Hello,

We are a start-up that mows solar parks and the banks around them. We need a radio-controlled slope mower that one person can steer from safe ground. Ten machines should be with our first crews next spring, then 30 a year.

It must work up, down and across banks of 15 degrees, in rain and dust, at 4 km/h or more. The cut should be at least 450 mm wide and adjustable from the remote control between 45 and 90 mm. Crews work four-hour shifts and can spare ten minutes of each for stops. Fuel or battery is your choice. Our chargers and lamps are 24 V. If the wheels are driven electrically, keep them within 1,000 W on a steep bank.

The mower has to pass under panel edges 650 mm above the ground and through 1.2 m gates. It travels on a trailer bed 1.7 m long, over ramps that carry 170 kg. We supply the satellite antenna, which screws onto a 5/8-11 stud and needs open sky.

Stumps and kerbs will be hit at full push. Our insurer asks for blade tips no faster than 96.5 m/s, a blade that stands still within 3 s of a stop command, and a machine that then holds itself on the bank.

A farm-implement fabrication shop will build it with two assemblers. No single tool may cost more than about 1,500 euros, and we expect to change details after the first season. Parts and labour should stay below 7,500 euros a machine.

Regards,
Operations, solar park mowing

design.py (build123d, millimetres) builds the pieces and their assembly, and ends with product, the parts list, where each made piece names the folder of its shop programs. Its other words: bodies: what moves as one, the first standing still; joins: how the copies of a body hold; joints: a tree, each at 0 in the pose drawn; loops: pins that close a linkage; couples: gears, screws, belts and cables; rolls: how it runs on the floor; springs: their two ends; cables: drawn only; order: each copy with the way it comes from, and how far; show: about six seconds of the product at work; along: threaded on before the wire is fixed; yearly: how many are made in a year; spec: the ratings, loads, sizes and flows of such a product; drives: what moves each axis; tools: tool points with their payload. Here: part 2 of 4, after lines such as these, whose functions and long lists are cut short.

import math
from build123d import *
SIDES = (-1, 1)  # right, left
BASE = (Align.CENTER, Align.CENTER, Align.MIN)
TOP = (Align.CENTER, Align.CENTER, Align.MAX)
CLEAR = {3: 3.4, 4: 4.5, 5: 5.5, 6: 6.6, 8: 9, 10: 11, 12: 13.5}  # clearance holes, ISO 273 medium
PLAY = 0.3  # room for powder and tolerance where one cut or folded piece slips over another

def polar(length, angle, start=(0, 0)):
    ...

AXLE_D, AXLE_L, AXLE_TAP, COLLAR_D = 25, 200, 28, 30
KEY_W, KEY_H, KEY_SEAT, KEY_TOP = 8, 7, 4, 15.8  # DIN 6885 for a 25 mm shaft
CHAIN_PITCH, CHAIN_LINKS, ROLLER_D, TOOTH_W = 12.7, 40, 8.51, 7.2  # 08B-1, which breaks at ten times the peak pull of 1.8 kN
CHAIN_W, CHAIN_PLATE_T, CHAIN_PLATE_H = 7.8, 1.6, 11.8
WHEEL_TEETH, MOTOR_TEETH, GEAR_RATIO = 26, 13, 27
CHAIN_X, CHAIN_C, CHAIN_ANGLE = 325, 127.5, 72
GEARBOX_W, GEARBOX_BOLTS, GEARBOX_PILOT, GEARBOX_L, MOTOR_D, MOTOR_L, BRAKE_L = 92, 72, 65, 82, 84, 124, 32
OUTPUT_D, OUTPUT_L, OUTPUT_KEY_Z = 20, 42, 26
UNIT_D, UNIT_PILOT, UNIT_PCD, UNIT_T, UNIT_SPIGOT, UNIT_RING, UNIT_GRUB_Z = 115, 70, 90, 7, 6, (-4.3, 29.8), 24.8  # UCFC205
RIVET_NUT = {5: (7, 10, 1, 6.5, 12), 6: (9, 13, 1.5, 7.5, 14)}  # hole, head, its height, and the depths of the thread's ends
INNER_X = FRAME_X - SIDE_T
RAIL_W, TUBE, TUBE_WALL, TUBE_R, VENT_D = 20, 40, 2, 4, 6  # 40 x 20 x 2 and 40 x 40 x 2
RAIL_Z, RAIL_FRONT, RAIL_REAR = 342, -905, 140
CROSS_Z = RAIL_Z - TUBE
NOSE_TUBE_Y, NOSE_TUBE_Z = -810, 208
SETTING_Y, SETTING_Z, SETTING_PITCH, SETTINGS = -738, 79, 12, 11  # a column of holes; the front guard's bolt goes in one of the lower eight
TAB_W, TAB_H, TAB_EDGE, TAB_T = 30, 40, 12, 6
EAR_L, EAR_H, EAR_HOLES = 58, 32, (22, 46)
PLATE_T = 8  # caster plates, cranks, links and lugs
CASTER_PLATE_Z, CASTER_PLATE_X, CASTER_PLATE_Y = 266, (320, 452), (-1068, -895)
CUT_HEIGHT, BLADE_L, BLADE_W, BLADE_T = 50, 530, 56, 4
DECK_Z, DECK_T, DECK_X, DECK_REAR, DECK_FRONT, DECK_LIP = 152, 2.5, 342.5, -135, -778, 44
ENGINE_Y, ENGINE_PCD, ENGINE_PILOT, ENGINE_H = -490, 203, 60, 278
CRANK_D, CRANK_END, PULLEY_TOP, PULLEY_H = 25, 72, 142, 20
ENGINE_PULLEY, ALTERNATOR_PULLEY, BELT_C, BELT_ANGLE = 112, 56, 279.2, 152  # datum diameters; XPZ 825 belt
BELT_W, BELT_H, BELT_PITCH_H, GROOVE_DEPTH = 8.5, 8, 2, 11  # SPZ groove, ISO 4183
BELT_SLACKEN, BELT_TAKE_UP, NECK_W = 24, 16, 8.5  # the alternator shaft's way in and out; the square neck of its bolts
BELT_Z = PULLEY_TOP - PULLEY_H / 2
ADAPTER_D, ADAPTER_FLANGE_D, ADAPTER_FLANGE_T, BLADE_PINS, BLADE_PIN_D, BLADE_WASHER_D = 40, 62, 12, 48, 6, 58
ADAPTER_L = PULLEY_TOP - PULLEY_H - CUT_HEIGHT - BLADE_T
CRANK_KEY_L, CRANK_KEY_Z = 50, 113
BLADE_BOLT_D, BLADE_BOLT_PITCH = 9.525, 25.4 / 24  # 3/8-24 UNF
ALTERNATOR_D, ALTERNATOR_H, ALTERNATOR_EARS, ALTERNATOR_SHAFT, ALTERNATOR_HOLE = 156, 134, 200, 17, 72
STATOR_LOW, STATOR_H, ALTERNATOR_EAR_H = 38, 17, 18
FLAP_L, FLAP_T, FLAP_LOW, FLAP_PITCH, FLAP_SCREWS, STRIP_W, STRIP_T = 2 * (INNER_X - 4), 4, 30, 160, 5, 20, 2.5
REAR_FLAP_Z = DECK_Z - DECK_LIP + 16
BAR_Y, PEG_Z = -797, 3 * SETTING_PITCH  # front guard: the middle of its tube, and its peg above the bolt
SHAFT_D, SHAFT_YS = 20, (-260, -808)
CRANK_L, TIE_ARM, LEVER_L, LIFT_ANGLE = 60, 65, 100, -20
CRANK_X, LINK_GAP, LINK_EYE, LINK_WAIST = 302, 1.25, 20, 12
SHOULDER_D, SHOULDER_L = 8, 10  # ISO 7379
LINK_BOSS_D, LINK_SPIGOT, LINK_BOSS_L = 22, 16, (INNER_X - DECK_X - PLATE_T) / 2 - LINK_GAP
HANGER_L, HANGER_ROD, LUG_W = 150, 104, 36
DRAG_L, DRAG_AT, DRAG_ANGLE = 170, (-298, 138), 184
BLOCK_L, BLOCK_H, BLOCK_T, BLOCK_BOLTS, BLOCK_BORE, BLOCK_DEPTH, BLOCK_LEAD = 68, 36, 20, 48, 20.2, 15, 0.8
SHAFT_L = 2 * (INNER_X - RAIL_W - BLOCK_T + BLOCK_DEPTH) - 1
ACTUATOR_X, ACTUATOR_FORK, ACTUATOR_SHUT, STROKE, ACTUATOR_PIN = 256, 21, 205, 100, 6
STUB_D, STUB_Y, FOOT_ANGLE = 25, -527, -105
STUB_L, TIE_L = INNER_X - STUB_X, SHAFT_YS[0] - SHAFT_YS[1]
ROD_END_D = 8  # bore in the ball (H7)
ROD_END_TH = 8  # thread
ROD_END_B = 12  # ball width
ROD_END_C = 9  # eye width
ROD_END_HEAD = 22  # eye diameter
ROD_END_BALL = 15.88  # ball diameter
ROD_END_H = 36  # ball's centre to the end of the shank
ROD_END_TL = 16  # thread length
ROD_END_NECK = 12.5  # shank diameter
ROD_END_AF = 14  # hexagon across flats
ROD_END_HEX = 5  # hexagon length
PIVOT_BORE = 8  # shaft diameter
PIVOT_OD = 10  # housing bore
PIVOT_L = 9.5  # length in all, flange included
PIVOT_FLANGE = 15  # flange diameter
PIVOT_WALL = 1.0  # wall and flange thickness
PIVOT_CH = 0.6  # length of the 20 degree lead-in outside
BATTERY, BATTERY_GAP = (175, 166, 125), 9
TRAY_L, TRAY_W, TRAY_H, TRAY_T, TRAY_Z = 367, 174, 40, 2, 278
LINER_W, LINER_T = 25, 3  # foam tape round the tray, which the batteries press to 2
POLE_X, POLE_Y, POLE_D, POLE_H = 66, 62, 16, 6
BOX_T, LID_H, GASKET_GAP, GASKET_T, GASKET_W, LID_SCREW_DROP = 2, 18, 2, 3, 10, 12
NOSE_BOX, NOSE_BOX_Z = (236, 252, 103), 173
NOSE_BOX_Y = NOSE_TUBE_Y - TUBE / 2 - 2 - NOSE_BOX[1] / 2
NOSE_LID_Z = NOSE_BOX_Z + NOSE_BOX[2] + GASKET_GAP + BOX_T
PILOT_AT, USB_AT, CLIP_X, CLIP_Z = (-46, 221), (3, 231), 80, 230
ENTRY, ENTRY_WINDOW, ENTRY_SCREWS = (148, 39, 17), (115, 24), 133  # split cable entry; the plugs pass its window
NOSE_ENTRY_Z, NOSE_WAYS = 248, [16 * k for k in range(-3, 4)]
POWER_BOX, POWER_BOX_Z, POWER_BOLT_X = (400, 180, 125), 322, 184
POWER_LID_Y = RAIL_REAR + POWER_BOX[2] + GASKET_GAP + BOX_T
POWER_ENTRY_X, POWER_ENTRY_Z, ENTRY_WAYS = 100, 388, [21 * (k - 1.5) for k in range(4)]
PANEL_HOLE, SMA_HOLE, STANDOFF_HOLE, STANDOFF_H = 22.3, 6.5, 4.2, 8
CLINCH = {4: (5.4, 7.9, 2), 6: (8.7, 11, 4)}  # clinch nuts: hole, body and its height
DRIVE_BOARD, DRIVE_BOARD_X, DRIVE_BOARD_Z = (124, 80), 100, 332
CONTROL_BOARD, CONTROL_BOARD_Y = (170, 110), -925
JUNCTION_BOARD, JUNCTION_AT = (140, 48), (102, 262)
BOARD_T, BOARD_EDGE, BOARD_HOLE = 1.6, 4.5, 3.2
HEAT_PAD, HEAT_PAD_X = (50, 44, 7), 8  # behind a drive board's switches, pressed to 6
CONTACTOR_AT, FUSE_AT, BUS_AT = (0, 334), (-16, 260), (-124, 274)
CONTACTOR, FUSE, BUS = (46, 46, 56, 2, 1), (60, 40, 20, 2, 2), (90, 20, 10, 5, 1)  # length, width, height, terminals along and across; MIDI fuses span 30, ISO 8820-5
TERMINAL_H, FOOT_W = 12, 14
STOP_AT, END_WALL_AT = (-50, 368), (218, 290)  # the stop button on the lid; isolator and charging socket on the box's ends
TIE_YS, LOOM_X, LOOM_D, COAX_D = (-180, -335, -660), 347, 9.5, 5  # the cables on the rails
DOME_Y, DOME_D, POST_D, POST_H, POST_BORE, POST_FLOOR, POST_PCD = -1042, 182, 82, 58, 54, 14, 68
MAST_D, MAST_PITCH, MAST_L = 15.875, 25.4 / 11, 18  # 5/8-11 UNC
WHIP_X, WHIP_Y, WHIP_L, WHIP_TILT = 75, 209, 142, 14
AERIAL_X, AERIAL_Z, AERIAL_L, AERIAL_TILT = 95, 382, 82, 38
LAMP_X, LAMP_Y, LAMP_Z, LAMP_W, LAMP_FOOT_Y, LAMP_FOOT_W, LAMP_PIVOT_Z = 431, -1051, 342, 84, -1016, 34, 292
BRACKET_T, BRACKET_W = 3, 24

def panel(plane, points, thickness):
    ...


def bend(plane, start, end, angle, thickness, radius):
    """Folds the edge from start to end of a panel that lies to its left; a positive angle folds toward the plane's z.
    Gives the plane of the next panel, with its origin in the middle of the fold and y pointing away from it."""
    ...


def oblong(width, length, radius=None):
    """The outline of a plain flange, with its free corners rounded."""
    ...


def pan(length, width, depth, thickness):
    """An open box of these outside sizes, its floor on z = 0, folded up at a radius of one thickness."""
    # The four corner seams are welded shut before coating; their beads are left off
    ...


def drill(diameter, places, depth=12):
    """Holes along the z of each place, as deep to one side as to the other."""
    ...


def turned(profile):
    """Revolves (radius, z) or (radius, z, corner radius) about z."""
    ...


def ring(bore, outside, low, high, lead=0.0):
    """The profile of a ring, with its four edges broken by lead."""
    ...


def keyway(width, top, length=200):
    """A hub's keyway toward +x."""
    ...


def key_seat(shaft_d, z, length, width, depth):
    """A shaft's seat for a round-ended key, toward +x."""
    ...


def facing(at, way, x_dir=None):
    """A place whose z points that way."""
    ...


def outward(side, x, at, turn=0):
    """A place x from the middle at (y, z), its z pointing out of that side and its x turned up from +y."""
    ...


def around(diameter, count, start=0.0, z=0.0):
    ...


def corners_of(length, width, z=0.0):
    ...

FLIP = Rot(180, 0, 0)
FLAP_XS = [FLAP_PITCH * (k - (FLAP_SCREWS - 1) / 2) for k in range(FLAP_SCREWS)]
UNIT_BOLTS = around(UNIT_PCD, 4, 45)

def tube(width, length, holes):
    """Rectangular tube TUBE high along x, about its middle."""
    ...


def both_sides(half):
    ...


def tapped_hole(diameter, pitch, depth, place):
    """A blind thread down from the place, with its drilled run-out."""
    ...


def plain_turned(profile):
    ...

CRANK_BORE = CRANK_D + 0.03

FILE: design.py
BLADE_ADAPTER = [
    (CRANK_BORE / 2 + 0.5, 0), (ADAPTER_FLANGE_D / 2 - 0.5, 0), (ADAPTER_FLANGE_D / 2, 0.5), (ADAPTER_FLANGE_D / 2, ADAPTER_FLANGE_T), (ADAPTER_D / 2, ADAPTER_FLANGE_T),
    (ADAPTER_D / 2, ADAPTER_L - 1), (ADAPTER_D / 2 - 1, ADAPTER_L), (CRANK_BORE / 2 + 1, ADAPTER_L), (CRANK_BORE / 2, ADAPTER_L - 1), (CRANK_BORE / 2, 0.5),
]


def make_blade_adapter():
    with BuildPart() as adapter:
        turned(BLADE_ADAPTER)
        keyway(KEY_W, KEY_TOP)
        drill(BLADE_PIN_D, around(BLADE_PINS, 2, 90), ADAPTER_FLANGE_T)
    return adapter.part


def groove(pitch_d):
    """SPZ groove: outside radius, floor radius and the half widths there."""
    top, flank = pitch_d / 2 + BELT_PITCH_H, math.tan(math.radians((34 if pitch_d <= 80 else 38) / 2))
    return top, top - GROOVE_DEPTH, BELT_W / 2 + BELT_PITCH_H * flank, BELT_W / 2 - (GROOVE_DEPTH - BELT_PITCH_H) * flank


def pulley_profile(pitch_d, bore):
    top, floor, wide, narrow = groove(pitch_d)
    h = PULLEY_H / 2
    return both_sides([(bore / 2, h - 0.5), (bore / 2 + 0.5, h), (top - 0.5, h), (top, h - 0.5), (top, wide), (floor, narrow)])


ALTERNATOR_BORE, ALTERNATOR_KEY_W, ALTERNATOR_KEY_TOP = ALTERNATOR_SHAFT + 0.03, 5, 10.8


def make_engine_pulley():
    with BuildPart() as pulley:
        turned(pulley_profile(ENGINE_PULLEY, CRANK_BORE))
        keyway(KEY_W, KEY_TOP)
    return pulley.part


def make_alternator_pulley():
    with BuildPart() as pulley:
        turned(pulley_profile(ALTERNATOR_PULLEY, ALTERNATOR_BORE))
        keyway(ALTERNATOR_KEY_W, ALTERNATOR_KEY_TOP)
    return pulley.part


def strip(length, above, below, thickness, hole=CLEAR[6]):
    """A strip with the flaps' row of holes along its x."""
    with BuildPart() as part:
        with BuildSketch():
            with Locations((0, (above - below) / 2)):
                RectangleRounded(length, above + below, 4)
            with Locations([(x, 0) for x in FLAP_XS]):
                Circle(hole / 2, mode=Mode.SUBTRACT)
        extrude(amount=thickness)
    return part.part


def make_rear_flap():
    return strip(FLAP_L, STRIP_W / 2 + 2, REAR_FLAP_Z - FLAP_LOW, FLAP_T)


def make_front_flap():
    return strip(FLAP_L, STRIP_W / 2 + 2, SETTING_Z - FLAP_LOW, FLAP_T, RIVET_NUT[6][1] + 0.5)


def make_clamp_strip():
    return strip(FLAP_L, STRIP_W / 2, STRIP_W / 2, STRIP_T)


GUARD_END_X = INNER_X - PLAY - TAB_T
FRONT_GUARD = (RAIL_W, 2 * GUARD_END_X, [(x, -1, RIVET_NUT[6][0]) for x in FLAP_XS])
GUARD_END_TAPS = [Pos(), Pos(0, PEG_Z)]


def make_front_guard():
    return tube(*FRONT_GUARD)


def make_guard_end():
    """About its bolt. A peg, screwed out into the third hole above, keeps the guard from turning."""
    nose, half = BAR_Y - RAIL_W / 2 - SETTING_Y, TUBE / 2 + 4
    with BuildPart() as end:
        panel(Plane.XY, [(nose, -half, 4), (12, -half, 8), (12, PEG_Z + 12, 8), (-10, PEG_Z + 12, 8), (nose + RAIL_W + 4, half), (nose, half, 4)], TAB_T)
        drill(6, GUARD_END_TAPS)  # tapped M6
    return end.part


# Deck lift


def round_bar(diameter, length):
    with BuildPart() as bar:
        Cylinder(diameter / 2, length, align=BASE)
    return bar.part


def make_lift_shaft():
    return round_bar(SHAFT_D, SHAFT_L)


def make_actuator_stub():
    return round_bar(STUB_D, STUB_L)


def crank(arms, shaft_d=SHAFT_D):
    """A plate on a lift shaft with arms of (length, angle, hole)."""
    hub, eye = shaft_d / 2 + 8, LINK_EYE / 2 + 1
    with BuildPart() as part:
        with BuildSketch():
            Circle(hub)
            for length, angle, hole in arms:
                flank = math.degrees(math.acos((hub - eye) / length))
                tip = polar(length, angle)
                Polygon(polar(hub, angle - flank), polar(eye, angle - flank, tip), polar(eye, angle + flank, tip), polar(hub, angle + flank), align=None)
                with Locations(tip):
                    Circle(eye)
                    Circle(hole / 2, mode=Mode.SUBTRACT)
            Circle((shaft_d + PLAY) / 2, mode=Mode.SUBTRACT)
        extrude(amount=PLATE_T)
    return part.part


def make_crank():
    return crank([(CRANK_L, 0, 8)])  # tapped M8


def make_bell_crank():
    return crank([(CRANK_L, 0, 8), (TIE_ARM, -90, PIVOT_OD)])  # tapped M8, and reamed for a bush


def make_actuator_lever():
    return crank([(LEVER_L, 0, ACTUATOR_PIN + 0.3)])


def make_actuator_foot():
    return crank([(LEVER_L, 0, ACTUATOR_PIN + 0.3)], STUB_D)


def link(length):
    """A slim link along x with an M6 thread in each eye."""
    with BuildPart() as part:
        with BuildSketch() as outline:
            with Locations((length / 2, 0)):
                Rectangle(length, LINK_WAIST)
            with Locations((0, 0), (length, 0)):
                Circle(LINK_EYE / 2)
            fillet([v for v in outline.vertices() if abs(abs(v.Y) - LINK_WAIST / 2) < 0.01], 10)
            with Locations((0, 0), (length, 0)):
                Circle(3, mode=Mode.SUBTRACT)
        extrude(amount=PLATE_T)
    return part.part


def make_hanger():
    """Threaded rod between two rod ends; half a turn of one moves that corner of the deck by 0.6."""
    return plain_turned(shank(8, HANGER_ROD))


def make_rod_end_body():
    with BuildPart() as body:
        with Locations(Location((0, 0, 0), (90, 0, 0))):
            Cylinder(ROD_END_HEAD / 2, ROD_END_C)
        fillet(body.edges().filter_by(GeomType.CIRCLE), ROD_END_C * 0.15)
        with Locations((0, 0, -ROD_END_H)):
            Cylinder(ROD_END_NECK / 2, ROD_END_H - ROD_END_BALL / 4 - ROD_END_HEAD / 4, align=(Align.CENTER, Align.CENTER, Align.MIN))
        with BuildSketch(Plane.XY.offset(-ROD_END_H)):
            RegularPolygon(ROD_END_AF / 2, 6, major_radius=False)
        extrude(amount=ROD_END_HEX)
        with Locations((0, 0, -ROD_END_H)):
            Cylinder(ROD_END_TH / 2, ROD_END_TL, align=(Align.CENTER, Align.CENTER, Align.MIN), mode=Mode.SUBTRACT)  # tapped
        with Locations(Location((0, ROD_END_C / 2, 0), (90, 0, 0)), Location((0, -ROD_END_C / 2, 0), (90, 0, 0))):
            Cylinder(ROD_END_BALL * 0.35 + ROD_END_HEAD * 0.15, ROD_END_C * 0.1, mode=Mode.SUBTRACT)  # the race lies a little below the eye's faces
        Sphere(ROD_END_BALL / 2 + 0.03, mode=Mode.SUBTRACT)
    return body.part


def make_rod_end_ball():
    with BuildPart() as ball:
        Sphere(ROD_END_BALL / 2)
        Box(ROD_END_BALL, ROD_END_B, ROD_END_BALL, mode=Mode.INTERSECT)
        with Locations(Location((0, 0, 0), (90, 0, 0))):
            Cylinder(ROD_END_D / 2, ROD_END_B, mode=Mode.SUBTRACT)
    return ball.part


def make_tie_rod():
    return link(TIE_L)


def make_drag_link():
    return link(DRAG_L)


LINK_BOSS = [
    (PIVOT_OD / 2 + 0.5, 0), (LINK_BOSS_D / 2 - 0.5, 0), (LINK_BOSS_D / 2, 0.5), (LINK_BOSS_D / 2, LINK_BOSS_L), (LINK_SPIGOT / 2, LINK_BOSS_L),
    (LINK_SPIGOT / 2, PLATE_T - 0.5), (LINK_SPIGOT / 2 - 0.5, PLATE_T), (PIVOT_OD / 2, PLATE_T), (PIVOT_OD / 2, 0.5),
]


def make_link_boss():
    """Welded into a side plate or the deck's lip, it holds a drag link's bush."""
    return plain_turned(LINK_BOSS)


def make_pivot_bush():
    lead = PIVOT_CH * math.tan(math.radians(20))
    with BuildPart() as bush:
        with Locations((0, 0, PIVOT_WALL - PIVOT_L)):
            Cylinder(PIVOT_OD / 2, PIVOT_L, align=(Align.CENTER, Align.CENTER, Align.MIN))
        chamfer(bush.edges().filter_by(GeomType.CIRCLE).sort_by(Axis.Z)[0], PIVOT_CH, lead, reference=bush.faces().filter_by(GeomType.CYLINDER)[0])
        Cylinder(PIVOT_FLANGE / 2, PIVOT_WALL, align=(Align.CENTER, Align.CENTER, Align.MIN))
        Cylinder(PIVOT_BORE / 2, 3 * PIVOT_L, mode=Mode.SUBTRACT)
        fillet(bush.edges().filter_by(GeomType.CIRCLE).group_by(Axis.Z)[-1].sort_by(SortBy.RADIUS)[0], 0.9 * PIVOT_WALL)  # the bend
        with Locations((0, -PIVOT_FLANGE / 2, 0)):
            Box(0.1 + 0.008 * PIVOT_OD, PIVOT_FLANGE, 3 * PIVOT_L, mode=Mode.SUBTRACT)  # the joint
    return bush.part


def make_shaft_block():
    """Its back lies on z = 0 against the rail; the shaft runs in the blind bore."""
    with BuildPart() as block:
        Box(BLOCK_L, BLOCK_H, BLOCK_T, align=BASE)
        with Locations((0, 0, BLOCK_T)):
            CounterSinkHole(BLOCK_BORE / 2, BLOCK_BORE / 2 + BLOCK_LEAD, BLOCK_DEPTH, 90)
        drill(CLEAR[6], around(BLOCK_BOLTS, 2), BLOCK_T)
    return block.part


# Boxes; each is drawn open toward +z, and each lid open toward +z as well

NOSE_BOX_AT = Pos(0, NOSE_BOX_Y, NOSE_BOX_Z)
NOSE_LID_AT = Pos(0, NOSE_BOX_Y, NOSE_LID_Z) * FLIP
NOSE_FACE, NOSE_BACK = NOSE_BOX_Y - NOSE_BOX[1] / 2, NOSE_BOX_Y + NOSE_BOX[1] / 2
POWER_BOX_AT = facing((0, RAIL_REAR, POWER_BOX_Z), (0, 1, 0))
POWER_LID_AT = facing((0, POWER_LID_Y, POWER_BOX_Z), (0, -1, 0))


def lid_screws(size):
    """On the box's two ends, pointing out."""
    z = size[2] + GASKET_GAP + BOX_T - LID_SCREW_DROP
    return [facing((s * size[0] / 2, e * (size[1] / 2 - 35), z), (s, 0, 0)) for s in SIDES for e in SIDES]


def board_holes(size):
    """At the corners, and half way along a long board."""
    length, width = size[0] - 2 * BOARD_EDGE, size[1] - 2 * BOARD_EDGE
    return corners_of(length, width) + [Pos(0, s * width / 2) for s in SIDES if length > 125]


def on_rear_wall(x, z):
    return facing((x, RAIL_REAR, z), (0, 1, 0))


CONTROL_BOARD_AT = Pos(0, CONTROL_BOARD_Y, NOSE_BOX_Z + STANDOFF_H)
DRIVE_BOARDS_AT = [on_rear_wall(s * DRIVE_BOARD_X, DRIVE_BOARD_Z) * Pos(0, 0, STANDOFF_H) for s in SIDES]
JUNCTION_BOARD_AT = on_rear_wall(*JUNCTION_AT) * Pos(0, 0, STANDOFF_H)
NOSE_STANDOFFS = [CONTROL_BOARD_AT * p * Pos(0, 0, -STANDOFF_H) for p in board_holes(CONTROL_BOARD)]
POWER_STANDOFFS = [at * p * Pos(0, 0, -STANDOFF_H) for at, size in zip(DRIVE_BOARDS_AT + [JUNCTION_BOARD_AT], (DRIVE_BOARD, DRIVE_BOARD, JUNCTION_BOARD)) for p in board_holes(size)]
POWER_STUDS = [on_rear_wall(x + s * (block[0] + FOOT_W) / 2, z) for (x, z), block in ((CONTACTOR_AT, CONTACTOR), (FUSE_AT, FUSE), (BUS_AT, BUS)) for s in SIDES]
POWER_BOLTS = [on_rear_wall(s * POWER_BOLT_X, CROSS_Z + e * (TUBE / 2 + TAB_H - TAB_EDGE)) * Rot(0, 0, 90 + 90 * e) for e in SIDES for s in SIDES]
NOSE_ENTRY = facing((0, NOSE_BACK - BOX_T, NOSE_ENTRY_Z), (0, -1, 0))
POWER_ENTRIES = [facing((s * POWER_ENTRY_X, RAIL_REAR, POWER_ENTRY_Z), (0, -1, 0)) for s in SIDES]
EAR_SCREWS = [outward(s, NOSE_BOX[0] / 2, (NOSE_TUBE_Y - TUBE / 2 - y, NOSE_TUBE_Z)) for s in SIDES for y in EAR_HOLES]
PILOT_PLACE, USB_PLACE = (facing((x, NOSE_FACE, z), (0, -1, 0)) for x, z in (PILOT_AT, USB_AT))
CLIP_PLACES = [facing((s * CLIP_X, NOSE_FACE, CLIP_Z), (0, -1, 0)) for s in SIDES]
WHIP_PLACES = [Pos(s * WHIP_X, WHIP_Y, POWER_BOX_Z + POWER_BOX[1] / 2) for s in SIDES]
AERIAL_PLACES = [facing((s * AERIAL_X, POWER_LID_Y, AERIAL_Z), (0, 1, 0)) for s in SIDES]
STOP_PLACE = facing((STOP_AT[0], POWER_LID_Y, STOP_AT[1]), (0, 1, 0))
CHARGING_PLACE, ISOLATOR_PLACE = (outward(s, POWER_BOX[0] / 2, END_WALL_AT) for s in SIDES)
POST_AT = Pos(0, DOME_Y, NOSE_LID_Z)
POST_SCREWS = around(POST_PCD, 3, 90)


def entry_windows(places):
    with Locations(places):
        Box(*ENTRY_WINDOW, 4 * BOX_T, mode=Mode.SUBTRACT)
    drill(CLEAR[5], [place * p for place in places for p in around(ENTRY_SCREWS, 2)], 4)


def make_front_box():
    here = NOSE_BOX_AT.inverse()
    with BuildPart() as box:
        pan(*NOSE_BOX, BOX_T)
        drill(CLINCH[4][0], lid_screws(NOSE_BOX), 4)
        entry_windows([here * NOSE_ENTRY])
        for diameter, places in ((STANDOFF_HOLE, NOSE_STANDOFFS), (CLEAR[6], EAR_SCREWS), (PANEL_HOLE, [PILOT_PLACE]), (12.2, [USB_PLACE]), (CLEAR[5], CLIP_PLACES)):
            drill(diameter, [here * p for p in places], 4)
    return box.part


def make_power_box():
    here = POWER_BOX_AT.inverse()
    with BuildPart() as box:
        pan(*POWER_BOX, BOX_T)
        drill(CLINCH[4][0], lid_screws(POWER_BOX), 4)
        entry_windows([here * p for p in POWER_ENTRIES])
        for diameter, places in ((STANDOFF_HOLE, POWER_STANDOFFS), (CLEAR[6], POWER_BOLTS), (4, POWER_STUDS), (SMA_HOLE, WHIP_PLACES), (PANEL_HOLE, [CHARGING_PLACE, ISOLATOR_PLACE])):
            drill(diameter, [here * p for p in places], 4)
    return box.part


def lid(size, holes):
    with BuildPart() as part:
        pan(size[0] + 2 * (BOX_T + PLAY), size[1] + 2 * BOX_T + 1, LID_H, BOX_T)
        drill(CLEAR[4], [Pos(0, 0, size[2] + GASKET_GAP + BOX_T) * FLIP * p for p in lid_screws(size)], 4)
        for diameter, places in holes:
            drill(diameter, places, 4)
    return part.part


def make_front_lid():
    here = NOSE_LID_AT.inverse() * POST_AT
    return lid(NOSE_BOX, [(CLEAR[5], [here * p for p in POST_SCREWS])])


def make_power_lid():
    here = POWER_LID_AT.inverse()
    return lid(POWER_BOX, [(SMA_HOLE, [here * p for p in AERIAL_PLACES]), (PANEL_HOLE, [here * STOP_PLACE])])


def gasket(size):
    """Closed-cell foam; the box's rim presses it from 3 to 2."""
    with BuildPart() as part:
        with BuildSketch():
            RectangleRounded(size[0] - 1, size[1] - 1, 2)
            RectangleRounded(size[0] - GASKET_W, size[1] - GASKET_W, 2, mode=Mode.SUBTRACT)
        extrude(amount=GASKET_T)
    return part.part


def make_front_gasket():
    return gasket(NOSE_BOX)


def make_power_gasket():
    return gasket(POWER_BOX)


def board(size):
    with BuildPart() as part:
        Box(*size, BOARD_T, align=BASE)
        drill(BOARD_HOLE, board_holes(size))
    return part.part


def make_drive_board():
    return board(DRIVE_BOARD)


def make_control_board():
    return board(CONTROL_BOARD)


def make_junction_board():
    return board(JUNCTION_BOARD)


MAST_RELIEF_D, MAST_RELIEF_L, POST_TAP = 12.5, 4, 12
ANTENNA_POST = [
    (0, POST_H - POST_FLOOR), (POST_BORE / 2, POST_H - POST_FLOOR), (POST_BORE / 2, 0.5), (POST_BORE / 2 + 0.5, 0), (POST_D / 2 - 0.5, 0), (POST_D / 2, 0.5), (POST_D / 2, POST_H - 0.5), (POST_D / 2 - 0.5, POST_H),
    (MAST_RELIEF_D / 2, POST_H), (MAST_RELIEF_D / 2, POST_H + MAST_RELIEF_L), (MAST_D / 2, POST_H + MAST_RELIEF_L), (MAST_D / 2, POST_H + MAST_L - 1.5), (MAST_D / 2 - 1.5, POST_H + MAST_L), (0, POST_H + MAST_L),
]


def make_antenna_post():
    """The antenna screws onto its 5/8-11 stud."""
    with BuildPart() as post:
        turned(ANTENNA_POST)
        for place in POST_SCREWS:
            tapped_hole(5, 0.8, POST_TAP, place * FLIP)
    return post.part


def make_lamp_bracket():
    t, half, pivot = BRACKET_T, (LAMP_FOOT_W + PLAY) / 2 - BRACKET_T, LAMP_PIVOT_Z - CASTER_PLATE_Z - PLATE_T
    with BuildPart() as bracket:
        panel(Plane.XY, [(-half, -BRACKET_W / 2), (half, -BRACKET_W / 2), (half, BRACKET_W / 2), (-half, BRACKET_W / 2)], t)
        for s in SIDES:
            panel(bend(Plane.XY, (s * half, -s * BRACKET_W / 2), (s * half, s * BRACKET_W / 2), 90, t, t), oblong(BRACKET_W, pivot + 9 - 2 * t, 7), t)
        drill(CLEAR[6], [Pos(), facing((half, 0, pivot), (1, 0, 0))])
        drill(CLINCH[6][0], [facing((-half, 0, pivot), (1, 0, 0))])  # no spanner has room beside the swivel, so the nut is clinched in
    return bracket.part


# Standard parts

HEX = {4: (7, 2.8), 5: (8, 3.5), 6: (10, 4), 8: (13, 5.3), BLADE_BOLT_D: (14.3, 6), 10: (16, 6.4), 12: (18, 7.5)}  # across flats, head
LOCK_NUT = {4: (3.2, 5), 5: (4.7, 6.2), 6: (5.2, 7), 8: (6.8, 9.2), 10: (8.4, 11.4), 12: (10.8, 14.4)}  # hexagon, in all
WASHER = {6: (6.4, 12, 1.6), 8: (8.4, 16, 1.6), 10: (10.5, 20, 2), 12: (13, 24, 2.5)}
BUTTON = {3: (5.6, 2.4, 2), 4: (7.6, 2.2, 2.5), 5: (9.5, 2.75, 3), 6: (10.5, 3.3, 4)}  # head, height, socket


def hexagon(across_flats, low, high, mode=Mode.ADD):
    with BuildSketch(Plane.XY.offset(low)) as flats:
        RegularPolygon(across_flats / 2, 6, major_radius=False)
    extrude(flats.sketch, amount=high - low, mode=mode)


def shank(d, length):
    return [(0, 0), (0, -length), (d / 2 - 0.5, -length), (d / 2, 0.5 - length), (d / 2, 0)]


def make_hex_bolt(d, length):
    with BuildPart() as bolt:
        turned(shank(d, length))
        hexagon(HEX[d][0], 0, HEX[d][1])
    return bolt.part


def make_cap_screw(d, length):
    with BuildPart() as screw:
        turned(shank(d, length)[1:] + [(HEX[d][0] / 2, 0), (HEX[d][0] / 2, d), (0, d)])
        hexagon(0.75 * d, d / 2, d, Mode.SUBTRACT)
    return screw.part


def make_button_screw(d, length):
    head, height, socket = BUTTON[d]
    with BuildPart() as screw:
        turned(shank(d, length)[1:] + [(head / 2, 0), (head / 2, 0.15 * height), (0.42 * head, 0.6 * height), (0.27 * head, height), (0, height)])
        hexagon(socket, 0.4 * height, height, Mode.SUBTRACT)
    return screw.part


def make_carriage_bolt(d, length):
    """ISO 8678, with a small head and a short neck."""
    with BuildPart() as bolt:
        turned(shank(d, length)[1:] + [(9, 0), (9, 0.8), (5.5, 4.4, 8), (0, 4.4)])
        Box(NECK_W, NECK_W, 2.4, align=TOP)
    return bolt.part


def make_rivet_nut(d):
    """Its knurled body is swollen into the hole."""
    hole, head, height, start, end = RIVET_NUT[d]
    return plain_turned([(d / 2 + 0.3, height), (head / 2, height), (head / 2, 0), (hole / 2, 0), (hole / 2, 0.4 - end), (hole / 2 - 0.4, -end), (d / 2, -end), (d / 2, -start), (d / 2 + 0.3, -start)])


def make_set_screw(length):
    with BuildPart() as screw:
        turned(shank(6, length))
        hexagon(3, -2.5, 0, Mode.SUBTRACT)
    return screw.part


def make_shoulder_screw():
    """Its shoulder seats on z = 0."""
    with BuildPart() as screw:
        turned([(0, -11), (3, -11), (3, 0), (SHOULDER_D / 2 - 0.01, 0), (SHOULDER_D / 2 - 0.01, SHOULDER_L), (6.5, SHOULDER_L), (6.5, SHOULDER_L + 5.5), (0, SHOULDER_L + 5.5)])
        hexagon(4, SHOULDER_L + 2.2, SHOULDER_L + 5.5, Mode.SUBTRACT)
    return screw.part


def make_lock_nut(d):
    with BuildPart() as nut:
        hexagon(HEX[d][0], 0, LOCK_NUT[d][0])
        Cylinder(0.45 * HEX[d][0], LOCK_NUT[d][1], align=BASE)
        drill(d, [Pos()], 20)
    return nut.part


def make_thin_nut(d, across_flats, height):
    with BuildPart() as nut:
        hexagon(across_flats, 0, height)
        drill(d, [Pos()])
    return nut.part


def make_washer(bore, outside, thickness):
    return plain_turned(ring(bore, outside, 0, thickness))


def make_inner_ring(size):
    return plain_turned(ring(size[0], size[1], 0, size[3]))


def make_outer_ring(size):
    return plain_turned(ring(size[1] + 0.1, size[2], 0, size[3], 0.3))


def make_key(width, height, length):
    """DIN 6885 A, lying along z with its back toward +x."""
    with BuildPart() as key:
        with BuildSketch(Plane((0, 0, 0), x_dir=(0, 0, 1), z_dir=(1, 0, 0))):
            SlotOverall(length, width)
        extrude(amount=height)
    return key.part


def make_spring_pin():
    """As fitted; free, it is 0.5 larger."""
    r, length = BLADE_PIN_D / 2, BLADE_T + ADAPTER_FLANGE_T
    with BuildPart() as pin:
        turned([(r - 0.75, 0), (r - 0.3, 0), (r, 1), (r, length - 1), (r - 0.3, length), (r - 0.75, length)])
        with Locations((r, 0)):
            Box(r, 0.5, length, align=BASE, mode=Mode.SUBTRACT)
    return pin.part


PIN_GRIP = ACTUATOR_FORK + 2 * PLATE_T + 0.4


def make_clevis_pin():
    r = ACTUATOR_PIN / 2
    return plain_turned([(0, 2), (5, 2), (5, 0), (r, 0), (r, -PIN_GRIP), (2.5, -PIN_GRIP), (2.5, -PIN_GRIP - 0.75), (r, -PIN_GRIP - 0.75), (r, -PIN_GRIP - 2.5), (r - 0.6, -PIN_GRIP - 3.2), (0, -PIN_GRIP - 3.2)])


def make_e_clip():
    with BuildPart() as clip:
        turned(ring(5, 11, 0, 0.7))
        with Locations((5, 0)):
            Box(10, 4.1, 2, mode=Mode.SUBTRACT)
    return clip.part


def make_clinch_nut(d):
    hole, body, height = CLINCH[d]
    return plain_turned([(d / 2, -0.9), (hole / 2, -0.9), (hole / 2, 0), (body / 2, 0), (body / 2, height), (d / 2, height)])


def make_standoff():
    return plain_turned(ring(3, STANDOFF_HOLE, 0, STANDOFF_H))


def make_clinch_stud():
    return plain_turned([(0, 0), (2, 0), (2, 11.5), (1.5, 12), (0, 12)])


def make_cable_entry(ways):
    """A split frame that closes round cables which have their plugs on; each way has a grommet of its cable's size"""
    with BuildPart() as entry:
        with BuildSketch():
            RectangleRounded(*ENTRY[:2], 5)
        extrude(amount=ENTRY[2])
        drill(10, [Pos(x, 0) for x in ways], ENTRY[2])
        drill(CLEAR[5], around(ENTRY_SCREWS, 2), ENTRY[2])
    return entry.part


# Bearing units, chain and belt


def make_unit_housing():
    """UCFC205; its flange lies on z = 0 and its spigot below."""
    r = UNIT_PILOT / 2
    with BuildPart() as housing:
        turned([(26, -UNIT_SPIGOT), (r - 1, -UNIT_SPIGOT), (r, 1 - UNIT_SPIGOT), (r, 0), (UNIT_D / 2, 0), (UNIT_D / 2, UNIT_T, 2), (33, UNIT_T), (32, 21, 2), (26, 21)])
        drill(12, UNIT_BOLTS)
    return housing.part


def make_unit_outer_ring():
    return plain_turned(ring(33.8, 52, 1.5, 18.5))


def make_unit_inner_ring():
    with BuildPart() as inner:
        turned(ring(AXLE_D, 33.7, *UNIT_RING, 0.5))
        drill(6, [facing((0, 15, UNIT_GRUB_Z), (0, 1, 0))], 4)
    return inner.part


WHEEL_SPROCKET = dict(teeth=WHEEL_TEETH, bore=AXLE_D, hub=60, length=30, key=(KEY_W, KEY_TOP))
MOTOR_SPROCKET = dict(teeth=MOTOR_TEETH, bore=OUTPUT_D, hub=37, length=28, key=(6, 12.8))
GRUB_Z = 15


def pitch_radius(teeth):
    return CHAIN_PITCH / 2 / math.sin(math.pi / teeth)


def make_sprocket(teeth, bore, hub, length, key):
    """Its teeth lie about z = 0 with a gap toward +x; the hub points to +z."""
    r, seat = pitch_radius(teeth), 0.505 * ROLLER_D
    tip = r + 0.26 * CHAIN_PITCH
    with BuildPart() as sprocket:
        turned([(bore / 2, -TOOTH_W / 2), (r - 2, -TOOTH_W / 2), (tip, 1 - TOOTH_W / 2), (tip, TOOTH_W / 2 - 1), (r - 2, TOOTH_W / 2), (hub / 2, TOOTH_W / 2), (hub / 2, length - TOOTH_W / 2), (bore / 2, length - TOOTH_W / 2)])
        with BuildSketch(mode=Mode.PRIVATE) as gap:
            with BuildLine():
                flank = polar(seat, 115, (r, 0))
                ThreePointArc(flank, (r - seat, 0), (flank[0], -flank[1]))
                Polyline((flank[0], -flank[1]), (tip, -0.51 * CHAIN_PITCH), (tip + 1, 0), (tip, 0.51 * CHAIN_PITCH), flank)
            make_face()
        with BuildSketch():
            with PolarLocations(0, teeth):
                add(gap.sketch)
        extrude(amount=TOOTH_W / 2, both=True, mode=Mode.SUBTRACT)
        keyway(*key)
        drill(6, [facing((0, hub / 2, GRUB_Z), (0, 1, 0))], hub / 2)
    return sprocket.part


CHAIN_LEAN = math.degrees(math.asin((pitch_radius(WHEEL_TEETH) - pitch_radius(MOTOR_TEETH)) / CHAIN_C))
CHAIN_RUN = CHAIN_C * math.cos(math.radians(CHAIN_LEAN)) / CHAIN_PITCH  # in pitches
WHEEL_TURN = CHAIN_ANGLE + 90 - CHAIN_LEAN + 2 * 360 / WHEEL_TEETH  # where keyways and the first stud point
MOTOR_TURN = CHAIN_ANGLE + 90 - CHAIN_LEAN - (math.ceil(CHAIN_RUN) - CHAIN_RUN) * 360 / MOTOR_TEETH


def chain_pins():
    """Clockwise from the top of the wheel sprocket, with the motor sprocket at x = CHAIN_C."""
    big, small, wrap = pitch_radius(WHEEL_TEETH), pitch_radius(MOTOR_TEETH), MOTOR_TEETH * (0.5 - CHAIN_LEAN / 180)
    for s in range(CHAIN_LINKS):
        if s < CHAIN_RUN:
            yield polar(s * CHAIN_PITCH, -CHAIN_LEAN, polar(big, 90 - CHAIN_LEAN))
        elif s < CHAIN_RUN + wrap:
            yield polar(small, 90 - CHAIN_LEAN - (s - CHAIN_RUN) * 360 / MOTOR_TEETH, (CHAIN_C, 0))
        elif s < 2 * CHAIN_RUN + wrap:
            yield polar((s - CHAIN_RUN - wrap) * CHAIN_PITCH, 180 + CHAIN_LEAN, polar(small, CHAIN_LEAN - 90, (CHAIN_C, 0)))
        else:
            yield polar(big, 90 - CHAIN_LEAN + (CHAIN_LINKS - s) * 360 / WHEEL_TEETH)


def make_chain():
    pins = list(chain_pins())
    links = [Pos((a[0] + b[0]) / 2, (a[1] + b[1]) / 2) * Rot(0, 0, math.degrees(math.atan2(b[1] - a[1], b[0] - a[0]))) for a, b in zip(pins, pins[1:] + pins[:1])]
    with BuildPart() as chain:
        for outer in (0, 1):
            for s in SIDES:
                with BuildSketch(Plane.XY.offset(s * (CHAIN_W / 2 + outer * CHAIN_PLATE_T))):
                    with Locations(links[outer::2]):
                        SlotCenterToCenter(CHAIN_PITCH, CHAIN_PLATE_H - outer)
                extrude(amount=s * CHAIN_PLATE_T)
        with Locations(pins):
            Cylinder(ROLLER_D / 2, CHAIN_W)
    return chain.part


def make_belt():
    big, small = ENGINE_PULLEY / 2, ALTERNATOR_PULLEY / 2
    lean = math.degrees(math.asin((big - small) / BELT_C))
    a, b = polar(big, 90 - lean), polar(small, 90 - lean, (BELT_C, 0))
    wide, root = groove(ENGINE_PULLEY)[2:]
    narrow = wide + (root - wide) * BELT_H / GROOVE_DEPTH
    with BuildPart() as belt:
        with BuildLine() as pitch_line:
            Line(a, b)
            ThreePointArc(b, (BELT_C + small, 0), (b[0], -b[1]))
            Line((b[0], -b[1]), (a[0], -a[1]))
            ThreePointArc((a[0], -a[1]), (-big, 0), a)
        with BuildSketch(Plane((*a, 0), x_dir=(*polar(1, 90 - lean), 0), z_dir=(*polar(1, -lean), 0))):
            Polygon((BELT_PITCH_H, -wide), (BELT_PITCH_H, wide), (BELT_PITCH_H - BELT_H, narrow), (BELT_PITCH_H - BELT_H, -narrow), align=None)
        sweep(path=pitch_line.wire())
    return belt.part


# Gearmotor; its flange lies on z = 0 and its shaft points to +z

MOTOR_END = -GEARBOX_L - MOTOR_L
BRAKE_END = MOTOR_END - BRAKE_L
ENCODER_L = 14

def make_gearbox_housing():
    with BuildPart() as housing:
        with BuildSketch():
            RectangleRounded(GEARBOX_W, GEARBOX_W, 10)
        extrude(amount=-14)
        turned([(0, 3), (GEARBOX_PILOT / 2 - 0.5, 3), (GEARBOX_PILOT / 2, 2.5), (GEARBOX_PILOT / 2, 0), (40, -14), (40, -46), (42, -46), (42, -GEARBOX_L), (0, -GEARBOX_L)])
        drill(OUTPUT_D + 0.2, [Pos()], 30)
        drill(68, [Pos(0, 0, -GEARBOX_L)], GEARBOX_L - 24)
        drill(8, corners_of(GEARBOX_BOLTS, GEARBOX_BOLTS), 14)
    return housing.part


def make_gearbox_output():
    """Shaft and planet carriers."""
    with BuildPart() as shaft:
        turned([(0, OUTPUT_L), (OUTPUT_D / 2 - 1, OUTPUT_L), (OUTPUT_D / 2, OUTPUT_L - 1), (OUTPUT_D / 2, -24.2), (33, -24.2), (33, -48), (12, -48), (12, -54), (33, -54), (33, -78), (8.5, -78), (8.5, -60), (0, -60)])
        key_seat(OUTPUT_D, OUTPUT_KEY_Z, 20, 6, 3.5)
    return shaft.part


def make_motor_stator():
    r, front = MOTOR_D / 2, -GEARBOX_L
    with BuildPart() as stator:
        turned([(6.1, front), (r, front), (r, MOTOR_END), (5.1, MOTOR_END), (5.1, MOTOR_END + 10), (r - 5, MOTOR_END + 10), (r - 5, MOTOR_END + 34), (29, MOTOR_END + 34), (29, front - 10), (6.1, front - 10)])
        with Locations((r + 4, 0, MOTOR_END + 24)):
            Box(14, 30, 36)  # keyed socket for the power leads
    return stator.part


def make_motor_rotor():
    """Sun gear, armature, commutator and tail shaft."""
    front = -GEARBOX_L
    return plain_turned([(0, -61), (8, -61), (8, -78), (6, -78), (6, front - 10.2), (12, front - 10.2), (12, front - 18), (28, front - 18), (28, MOTOR_END + 38), (15, MOTOR_END + 34), (15, MOTOR_END + 10.2), (5, MOTOR_END + 10.2), (5, BRAKE_END - 6), (0, BRAKE_END - 6)])


def make_brake_body():
    with BuildPart() as brake:
        turned([(30, MOTOR_END), (38, MOTOR_END), (38, BRAKE_END + 1), (37, BRAKE_END), (9.5, BRAKE_END), (9.5, MOTOR_END - 5.8), (30, MOTOR_END - 5.8)])
        with Locations((-66, 0, MOTOR_END - BRAKE_L / 2)):
            Box(60, 12, 4)  # hand release, for pushing the rover
    return brake.part


def make_brake_disc():
    return plain_turned([(5, MOTOR_END - 0.2), (28.5, MOTOR_END - 0.2), (28.5, MOTOR_END - 5.6), (9, MOTOR_END - 5.6), (9, MOTOR_END - 14), (5, MOTOR_END - 14)])


def make_encoder():
    with BuildPart() as encoder:
        turned([(7, BRAKE_END), (24, BRAKE_END), (24, BRAKE_END - ENCODER_L, 3), (0, BRAKE_END - ENCODER_L), (0, BRAKE_END - 7), (7, BRAKE_END - 7)])
        with Locations((27, 0, BRAKE_END - ENCODER_L / 2)):
            Box(10, 18, 10)  # keyed socket for encoder and brake
    return encoder.part


# Engine; its mounting face lies on z = 0, the cylinder points to +y

CRANK_TIP, CRANK_SHOULDER = CRANK_END - DECK_Z, PULLEY_TOP - DECK_Z
SHROUD_Z, CAP_Z, TANK_Z, TANK_TOP = 160, ENGINE_H - 3, 96, 212
SHROUD = [(SHROUD_Z, -150, 188, 136, 95), (205, -150, 188, 136, 95), (240, -146, 186, 132, 92), (260, -130, 178, 118, 86), (269, -106, 160, 98, 76)]  # z, front, rear, half width, corner
FUEL_CAP_AT, BACK_PLATE_R, BACK_PLATE_Z, FLYWHEEL_R = (168, -105), 108, SHROUD_Z - 6, 82

# The engine's flywheel brake: a spring of 155 N presses the shoe on, and a solenoid holds it off.
BRAKE_PIVOT, BRAKE_Z, BRAKE_T, BRAKE_ARM, BRAKE_STROKE = (-96, -30), 176, 4, 100, 7
SPRING_X, SPRING_Z, SPRING_L, SPRING_D, SPRING_WIRE = -131, 183, 64, 14, 2
BRAKE_PIN = (BRAKE_PIVOT[0] - BRAKE_ARM, BRAKE_PIVOT[1])
BRAKE_EAR = [(-84, 44), (-140, 44, 6), (-140, -44, 6), (-84, -44)]
SOLENOID_D, SOLENOID_L, SOLENOID_FOOT, SOLENOID_HOLES, PLUNGER_D = 40, 70, (64, 56, 2), (52, 40), 16
SOLENOID_AT = Pos(BRAKE_PIN[0], -101, BACK_PLATE_Z)
SOLENOID_SCREWS = [SOLENOID_AT * p for p in corners_of(*SOLENOID_HOLES)]
SOLENOID_PLATE_SCREWS = [Pos(-120, y, BACK_PLATE_Z) for y in (-34, 22)]


def make_crankcase():
    with BuildPart() as case:
        turned([(15.1, -6), (ENGINE_PILOT / 2, -6), (ENGINE_PILOT / 2, 0), (116, 0), (116, 18), (92, 24), (88, 70), (80, 140), (80, BACK_PLATE_Z), (BACK_PLATE_R, BACK_PLATE_Z), (BACK_PLATE_R, SHROUD_Z), (15.1, SHROUD_Z), (15.1, 130), (66, 130), (66, 24), (15.1, 24)])
        with Locations((0, 125, 104)):
            Box(72, 106, 74)  # cylinder
        with Locations([(0, y, 104) for y in range(96, 176, 11)]):
            Box(108, 3, 104)  # fins
        with Locations((0, 185, 104)):
            Box(66, 16, 66)  # rocker cover
        drill(8, around(ENGINE_PCD, 3, 90), 18)
        panel(Plane.XY.offset(BACK_PLATE_Z), BRAKE_EAR, SHROUD_Z - BACK_PLATE_Z)
        with Locations((*BRAKE_PIVOT, SHROUD_Z)):
            Cylinder(6, BRAKE_Z - BRAKE_T / 2 - 0.1 - SHROUD_Z, align=BASE)
            Cylinder(4, BRAKE_Z + BRAKE_T - SHROUD_Z, align=BASE)  # the lever's journal
        with Locations((*BRAKE_PIVOT, BRAKE_Z + BRAKE_T / 2 + 0.1)):
            Cylinder(6, 2, align=BASE)
        with Locations((SPRING_X, BRAKE_PIVOT[1] + SPRING_L, SHROUD_Z)):
            Cylinder(3, SPRING_Z + 4 - SHROUD_Z, align=BASE)
        drill(6, SOLENOID_PLATE_SCREWS, 6)
    return case.part


def make_brake_lever():
    """With its shoe, as it bears on the flywheel; there it also closes the engine's own earthing switch."""
    (x, y), tip = BRAKE_PIVOT, BRAKE_PIN[0] - 6
    with BuildPart() as lever:
        panel(Plane.XY.offset(BRAKE_Z - BRAKE_T / 2), [(x + 8, y - 8, 7), (x + 8, 12), (x - 6, 12), (x - 8, y + 8, 4), (tip, y + 6), (tip, y - 6)], BRAKE_T)
        with Locations((-FLYWHEEL_R - 3, 0, 182)):
            Box(10, 24, 24)
        with Locations((SPRING_X, y, BRAKE_Z)):
            Cylinder(3, SPRING_Z + 4 - BRAKE_Z, align=BASE)
        with Locations((tip, y, BRAKE_Z)):
            Box(20, 5.2, 2 * BRAKE_T, mode=Mode.SUBTRACT)  # the fork that takes the plunger's pin
        drill(2 * FLYWHEEL_R, [Pos(0, 0, BRAKE_Z)], 30)
        drill(8.1, [Pos(x, y, BRAKE_Z)])
    return lever.part


def make_brake_spring():
    """As fitted, 14 longer than free; its eyes lie on y = 0 and on SPRING_L."""
    r, eye = SPRING_D / 2, 3 + SPRING_WIRE / 2
    with BuildPart() as spring:
        with BuildSketch(Plane.XZ.offset(-2 * eye)):
            Circle(r)
            Circle(r - SPRING_WIRE, mode=Mode.SUBTRACT)
        extrude(amount=4 * eye - SPRING_L)
        for y, way in ((0, 1), (SPRING_L, -1)):
            with Locations((0, y, 0)):
                Torus(eye, SPRING_WIRE / 2)
            with Locations((0, y + way * (1.5 * eye + 0.5), 0)):
                Box(SPRING_WIRE - 0.4, eye + 1, SPRING_WIRE - 0.4)
            with Locations((0, y + way * (2 * eye + 1), 0)):
                Box(SPRING_D - 1, SPRING_WIRE, SPRING_WIRE - 0.4)
    return spring.part


def make_solenoid_plate():
    x, y, _ = SOLENOID_AT.position
    length, width = SOLENOID_FOOT[0] / 2 + 2, SOLENOID_FOOT[1] / 2 + 2
    with BuildPart() as plate:
        panel(Plane.XY, [(-110, 32, 6), (-140, 32, 6), (x - length, y + width, 6), (x - length, y - width, 6), (x + length, y - width, 6), (-110, -44, 6)], TAB_T)
        drill(CLEAR[6], [Pos(0, 0, -BACK_PLATE_Z) * p for p in SOLENOID_PLATE_SCREWS])
        drill(5, [Pos(0, 0, -BACK_PLATE_Z) * p for p in SOLENOID_SCREWS])  # tapped M5
    return plate.part


PLUNGER_AXIS = facing((0, 0, BRAKE_Z - BACK_PLATE_Z), (0, 1, 0))  # in the solenoid, pointing to the lever


def make_solenoid_body():
    """Its foot lies on z = 0."""
    with BuildPart() as body:
        Box(*SOLENOID_FOOT, align=BASE)
        Box(SOLENOID_D / 2, SOLENOID_FOOT[1], SOLENOID_D / 4, align=BASE)
        with Locations(PLUNGER_AXIS):
            Cylinder(SOLENOID_D / 2 - 0.5, SOLENOID_L)
        drill(PLUNGER_D + 0.2, [PLUNGER_AXIS * Pos(0, 0, SOLENOID_L / 2)], SOLENOID_L / 2 + BRAKE_STROKE)
        drill(CLEAR[5], corners_of(*SOLENOID_HOLES))
    return body.part


def make_solenoid_plunger():
    """With its clevis and pin; it is drawn in until it meets the core."""
    pin = BRAKE_PIN[1] - SOLENOID_AT.position.Y
    with BuildPart() as plunger:
        with Locations(PLUNGER_AXIS):
            Cylinder(PLUNGER_D / 2, pin + 7, align=BASE)
        with Locations(PLUNGER_AXIS * Pos(0, 0, pin)):
            Box(2 * PLUNGER_D, BRAKE_T + 1, 20, mode=Mode.SUBTRACT)
            Cylinder(2.5, PLUNGER_D + 2, rotation=(90, 0, 0))
    return plunger.part


def make_crankshaft():
    """With its webs and flywheel."""
    with BuildPart() as shaft:
        turned([(0, CRANK_TIP), (CRANK_D / 2 - 1, CRANK_TIP), (CRANK_D / 2, CRANK_TIP + 1), (CRANK_D / 2, CRANK_SHOULDER), (15, CRANK_SHOULDER), (15, 24.2), (24, 24.2), (24, 70), (52, 70), (52, 129.8), (15, 129.8), (15, 170), (FLYWHEEL_R, 170), (FLYWHEEL_R, 206), (20, 214), (20, 236), (0, 236)])
        key_seat(CRANK_D, CRANK_KEY_Z - DECK_Z, CRANK_KEY_L, KEY_W, KEY_SEAT)
        tapped_hole(BLADE_BOLT_D, BLADE_BOLT_PITCH, 34, Pos(0, 0, CRANK_TIP) * FLIP)
    return shaft.part


def make_engine_shroud():
    """Blower housing with the recoil starter under its crown."""
    with BuildPart() as shroud:
        for z, front, rear, half, corner in SHROUD:
            with BuildSketch(Plane.XY.offset(z)):
                with Locations((0, (front + rear) / 2)):
                    RectangleRounded(2 * half, rear - front, corner)
        loft()
        turned([(0, 250), (90, 250), (88, CAP_Z - 2, 3), (52, CAP_Z), (50, ENGINE_H, 2), (0, ENGINE_H)])
        with BuildSketch(Plane.XY.offset(CAP_Z - 6)):
            with PolarLocations(69, 20):
                SlotOverall(24, 7)
        extrude(amount=10, mode=Mode.SUBTRACT)  # air slots
        with Locations((-96, 140, 222)):
            Box(88, 100, 76)  # air filter's cover
        fillet([e for e in shroud.edges(Select.LAST).filter_by(GeomType.LINE) if e.center().X < -139 and e.center().Y > 189], 14)
        with Locations((-110, 138, 250)):
            Cylinder(21, 30, align=BASE)  # knob that holds it
        fillet(shroud.edges(Select.LAST).group_by(Axis.Z)[-1], 4)
        with Locations(facing((52, 186, 246), (1, 0, 0))):
            Cylinder(9, 70)  # starter grip
        drill(180, [Pos(0, 0, SHROUD_Z)], 54)
        drill(60, [Pos(0, 0, SHROUD_Z)], 80)
        with Locations((-112, 0, SHROUD_Z)):
            Box(70, 96, 74, mode=Mode.SUBTRACT)  # room for the brake
    return shroud.part


def make_fuel_tank():
    """It wraps the front and left of the engine, with its filler under the cover's bay."""
    with BuildPart() as tank:
        panel(Plane.XY.offset(TANK_Z), [(-120, -192, 45), (205, -192, 45), (205, -25, 25), (60, -25), (-40, -60), (-120, -105, 15)], TANK_TOP - TANK_Z)
        fillet(tank.edges().group_by(Axis.Z)[-1], 10)
        with Locations((*FUEL_CAP_AT, TANK_TOP)):
            Cylinder(27, 26, align=BASE)
        with BuildSketch(Plane.XY.offset(SHROUD_Z)):
            with Locations((0, (SHROUD[0][1] + SHROUD[0][2]) / 2)):
                RectangleRounded(2 * SHROUD[0][3] + 6, SHROUD[0][2] - SHROUD[0][1] + 6, SHROUD[0][4])
        extrude(amount=80, mode=Mode.SUBTRACT)
        drill(176, [Pos(0, 0, SHROUD_Z)], SHROUD_Z)
        drill(2 * BACK_PLATE_R, [Pos(0, 0, SHROUD_Z)], 6)
    return tank.part


def make_muffler():
    with BuildPart() as muffler:
        with Locations((100, 135, 100)):
            Box(64, 104, 84)
        fillet(muffler.edges(), 14)
        with Locations(facing((54, 140, 104), (1, 0, 0))):
            Cylinder(16, 16, align=BASE)
    return muffler.part


# Alternator; its drive end lies on z = 0, its ears on y

ALTERNATOR_TIP = PULLEY_TOP - PULLEY_H + 0.5 - DECK_Z
TIE_BOLTS = around(ALTERNATOR_D - 2, 4, 76)


def make_alternator_front():
    r = ALTERNATOR_D / 2
    with BuildPart() as shield:
        with BuildSketch():
            SlotCenterToCenter(ALTERNATOR_EARS, 30, rotation=90)
        extrude(amount=ALTERNATOR_EAR_H)
        turned([(0, 0), (r, 0, 3), (r, STATOR_LOW), (0, STATOR_LOW)])
        with Locations(TIE_BOLTS):
            Cylinder(6, STATOR_LOW, align=BASE)
        drill(22.2, [Pos()], 20)
        drill(ALTERNATOR_D - 20, [Pos(0, 0, STATOR_LOW)], STATOR_LOW - 14)
        drill(CLEAR[8], around(ALTERNATOR_EARS, 2, 90), ALTERNATOR_EAR_H)
    return shield.part


def make_alternator_stator():
    return plain_turned(ring(100, ALTERNATOR_D - 2, STATOR_LOW, STATOR_LOW + STATOR_H))


def make_alternator_rear():
    r, low = ALTERNATOR_D / 2, STATOR_LOW + STATOR_H
    with BuildPart() as shield:
        turned([(0, low), (r, low), (r, ALTERNATOR_H, 8), (0, ALTERNATOR_H)])
        with Locations([Pos(0, 0, low) * p for p in TIE_BOLTS]):
            Cylinder(6, ALTERNATOR_H - low - 10, align=BASE)
        drill(ALTERNATOR_D - 20, [Pos(0, 0, low)], 40)
        drill(15.2, [Pos(0, 0, low)], 56)
        with BuildSketch(Plane.XY.offset(ALTERNATOR_H)):
            with PolarLocations(52, 12):
                SlotOverall(24, 8)
        extrude(amount=-6, mode=Mode.SUBTRACT)  # air slots
        with Locations((-20, 0, ALTERNATOR_H)):
            Box(22, 26, 10, align=BASE)  # keyed socket
    return shield.part


def make_alternator_rotor():
    r = ALTERNATOR_SHAFT / 2
    with BuildPart() as rotor:
        turned([(0, ALTERNATOR_TIP), (r - 0.5, ALTERNATOR_TIP), (r, ALTERNATOR_TIP + 0.5), (r, CRANK_SHOULDER), (11, CRANK_SHOULDER), (11, 14.2), (18, 14.2), (18, 22), (49.5, 22), (49.5, 76), (18, 76), (18, 94.8), (7.5, 94.8), (7.5, 108), (0, 108)])
        key_seat(ALTERNATOR_SHAFT, BELT_Z - DECK_Z, 16, ALTERNATOR_KEY_W, 3)
        tapped_hole(8, 1.25, 18, Pos(0, 0, ALTERNATOR_TIP) * FLIP)
    return rotor.part


# Lift actuator; its rear pin lies along y at the origin, the rod points to +z and the motor lies at -x

GEAR_LOW, GEAR_H, MOTOR_OFF, ROD_D = 14, 30, 38, 20


def make_actuator_housing():
    top = ACTUATOR_SHUT - 17
    with BuildPart() as housing:
        with BuildSketch(Plane.XY.offset(GEAR_LOW)):
            with Locations((-MOTOR_OFF / 2, 0)):
                SlotCenterToCenter(MOTOR_OFF, 44)
        extrude(amount=GEAR_H)
        fillet(housing.edges().group_by(Axis.Z)[0] + housing.edges().group_by(Axis.Z)[-1], 2.5)
        Box(ROD_D, ROD_D, GEAR_LOW, align=BASE)
        Cylinder(ROD_D / 2, ROD_D, rotation=(90, 0, 0))
        turned([(0, GEAR_LOW + 5), (16.5, GEAR_LOW + 5), (16.5, top - 14), (18, top - 14), (18, top), (0, top)])
        drill(ROD_D + 0.3, [Pos(0, 0, top)], top - GEAR_LOW - GEAR_H + 2)
        drill(6.4, [Rot(90, 0, 0)], ROD_D)
    return housing.part


def make_actuator_motor():
    with BuildPart() as motor:
        with Locations((-MOTOR_OFF, 0, GEAR_LOW + GEAR_H)):
            Cylinder(17, 58, align=BASE)
        fillet(motor.edges().group_by(Axis.Z)[-1], 3)
    return motor.part


def make_actuator_rod():
    end = ACTUATOR_SHUT + ROD_D / 2
    with BuildPart() as rod:
        turned([(0, GEAR_LOW + GEAR_H), (ROD_D / 2, GEAR_LOW + GEAR_H), (ROD_D / 2, end - 2), (ROD_D / 2 - 2, end), (0, end)])
        drill(6.4, [facing((0, 0, ACTUATOR_SHUT), (0, 1, 0))], ROD_D)
    return rod.part


# Electrical units


def make_battery():
    with BuildPart() as battery:
        Box(*BATTERY, align=BASE)
        fillet(battery.edges().filter_by(Axis.Z), 6)
        fillet(battery.edges().group_by(Axis.Z)[0], 3)
        with Locations([(s * POLE_X, POLE_Y, BATTERY[2]) for s in SIDES]):
            Cylinder(POLE_D / 2, POLE_H, align=BASE)
    return battery.part


def make_pole_cover():
    """Stretched over a pole; the lead leaves toward +x."""
    r = POLE_D / 2
    with BuildPart() as cover:
        turned([(0, POLE_H + 2), (r - 0.5, POLE_H + 2), (r - 0.5, 0), (r + 3, 0), (r + 3, POLE_H + 4, 2), (0, POLE_H + 4)])
        with Locations((r, 0)):
            Box(r, 7, POLE_H + 1.5, align=BASE, mode=Mode.SUBTRACT)
    return cover.part


def make_tray_liner():
    length, width = TRAY_L - 2 * TRAY_T, TRAY_W - 2 * TRAY_T
    with BuildPart() as liner:
        with BuildSketch():
            RectangleRounded(length, width, 5)
            RectangleRounded(length - 2 * LINER_T, width - 2 * LINER_T, 5, mode=Mode.SUBTRACT)
        extrude(amount=LINER_W)
    return liner.part


def make_heat_pad():
    with BuildPart() as pad:
        Box(*HEAT_PAD, align=BASE)
    return pad.part


def make_cable_tie():
    """Drawn round a rail and the cables on top of it."""
    height = TUBE + LOOM_D
    with BuildPart() as tie:
        with BuildSketch(Plane.XZ):
            with Locations((0, LOOM_D / 2)):
                RectangleRounded(RAIL_W + 2.6, height + 2.6, TUBE_R + 1.3)
                RectangleRounded(RAIL_W, height, TUBE_R, mode=Mode.SUBTRACT)
        extrude(amount=2.4, both=True)
        with Locations((0, 0, -TUBE / 2)):
            Box(8, 7.9, 5.6, align=TOP)
    return tie.part


def make_wired_block(length, width, height, along, across):
    """Contactor, fuse holder or bus bar: terminals on top, and a foot with two holes."""
    with BuildPart() as unit:
        with BuildSketch():
            SlotCenterToCenter(length + FOOT_W, FOOT_W)
        extrude(amount=4)
        Box(length, width, height, align=BASE)
        with Locations((0, 0, height)), GridLocations(length / along, width / across, along, across):
            Cylinder(4, TERMINAL_H, align=BASE)
        drill(CLEAR[4], around(length + FOOT_W, 2))
    return unit.part


def make_radio(length, width, height):
    with BuildPart() as radio:
        Box(length, width, height, align=BASE)
        fillet(radio.edges().filter_by(Axis.Z), 3)
        with Locations((0, width / 2 - 6, height)):
            Box(24, 8, 5, align=BASE)  # keyed socket
    return radio.part


def make_stop_body():
    """The panel's face lies on z = 0, as with the other panel parts."""
    return plain_turned([(0, -13), (11, -13), (11, 0), (14.75, 0), (14.75, 11), (0, 11)])


def make_stop_head():
    return plain_turned([(0, 11), (9, 11), (9, 20), (20, 22), (20, 33, 3), (12, 39, 10), (0, 39)])


def make_stop_contacts():
    with BuildPart() as block:
        with Locations((0, 0, -13)):
            Box(30, 36, 34, align=TOP)
    return block.part


def make_isolator_body():
    return plain_turned([(0, -44), (22, -44), (22, -BOX_T), (11, -BOX_T), (11, 14), (7, 14), (7, 4), (0, 4)])


def make_isolator_knob():
    with BuildPart() as knob:
        with Locations((0, 0, 4)):
            Cylinder(7, 20, align=BASE)
        with Locations((0, 0, 32)):
            Box(44, 8, 16)
        fillet(knob.edges().filter_by(Axis.Y), 4)
    return knob.part


def make_charging_socket():
    """With its cap on."""
    return plain_turned([(0, -30), (11, -30), (11, 0), (15, 0), (15, 3), (13, 3), (13, 14, 2), (0, 14)])


def make_pilot_bezel():
    return plain_turned([(0, -30), (11, -30), (11, 0), (13.5, 0), (13, 2.2), (0, 2.2)])


def make_pilot_lens():
    return plain_turned([(0, 2.2), (9, 2.2), (9, 6, 3.5), (0, 6)])
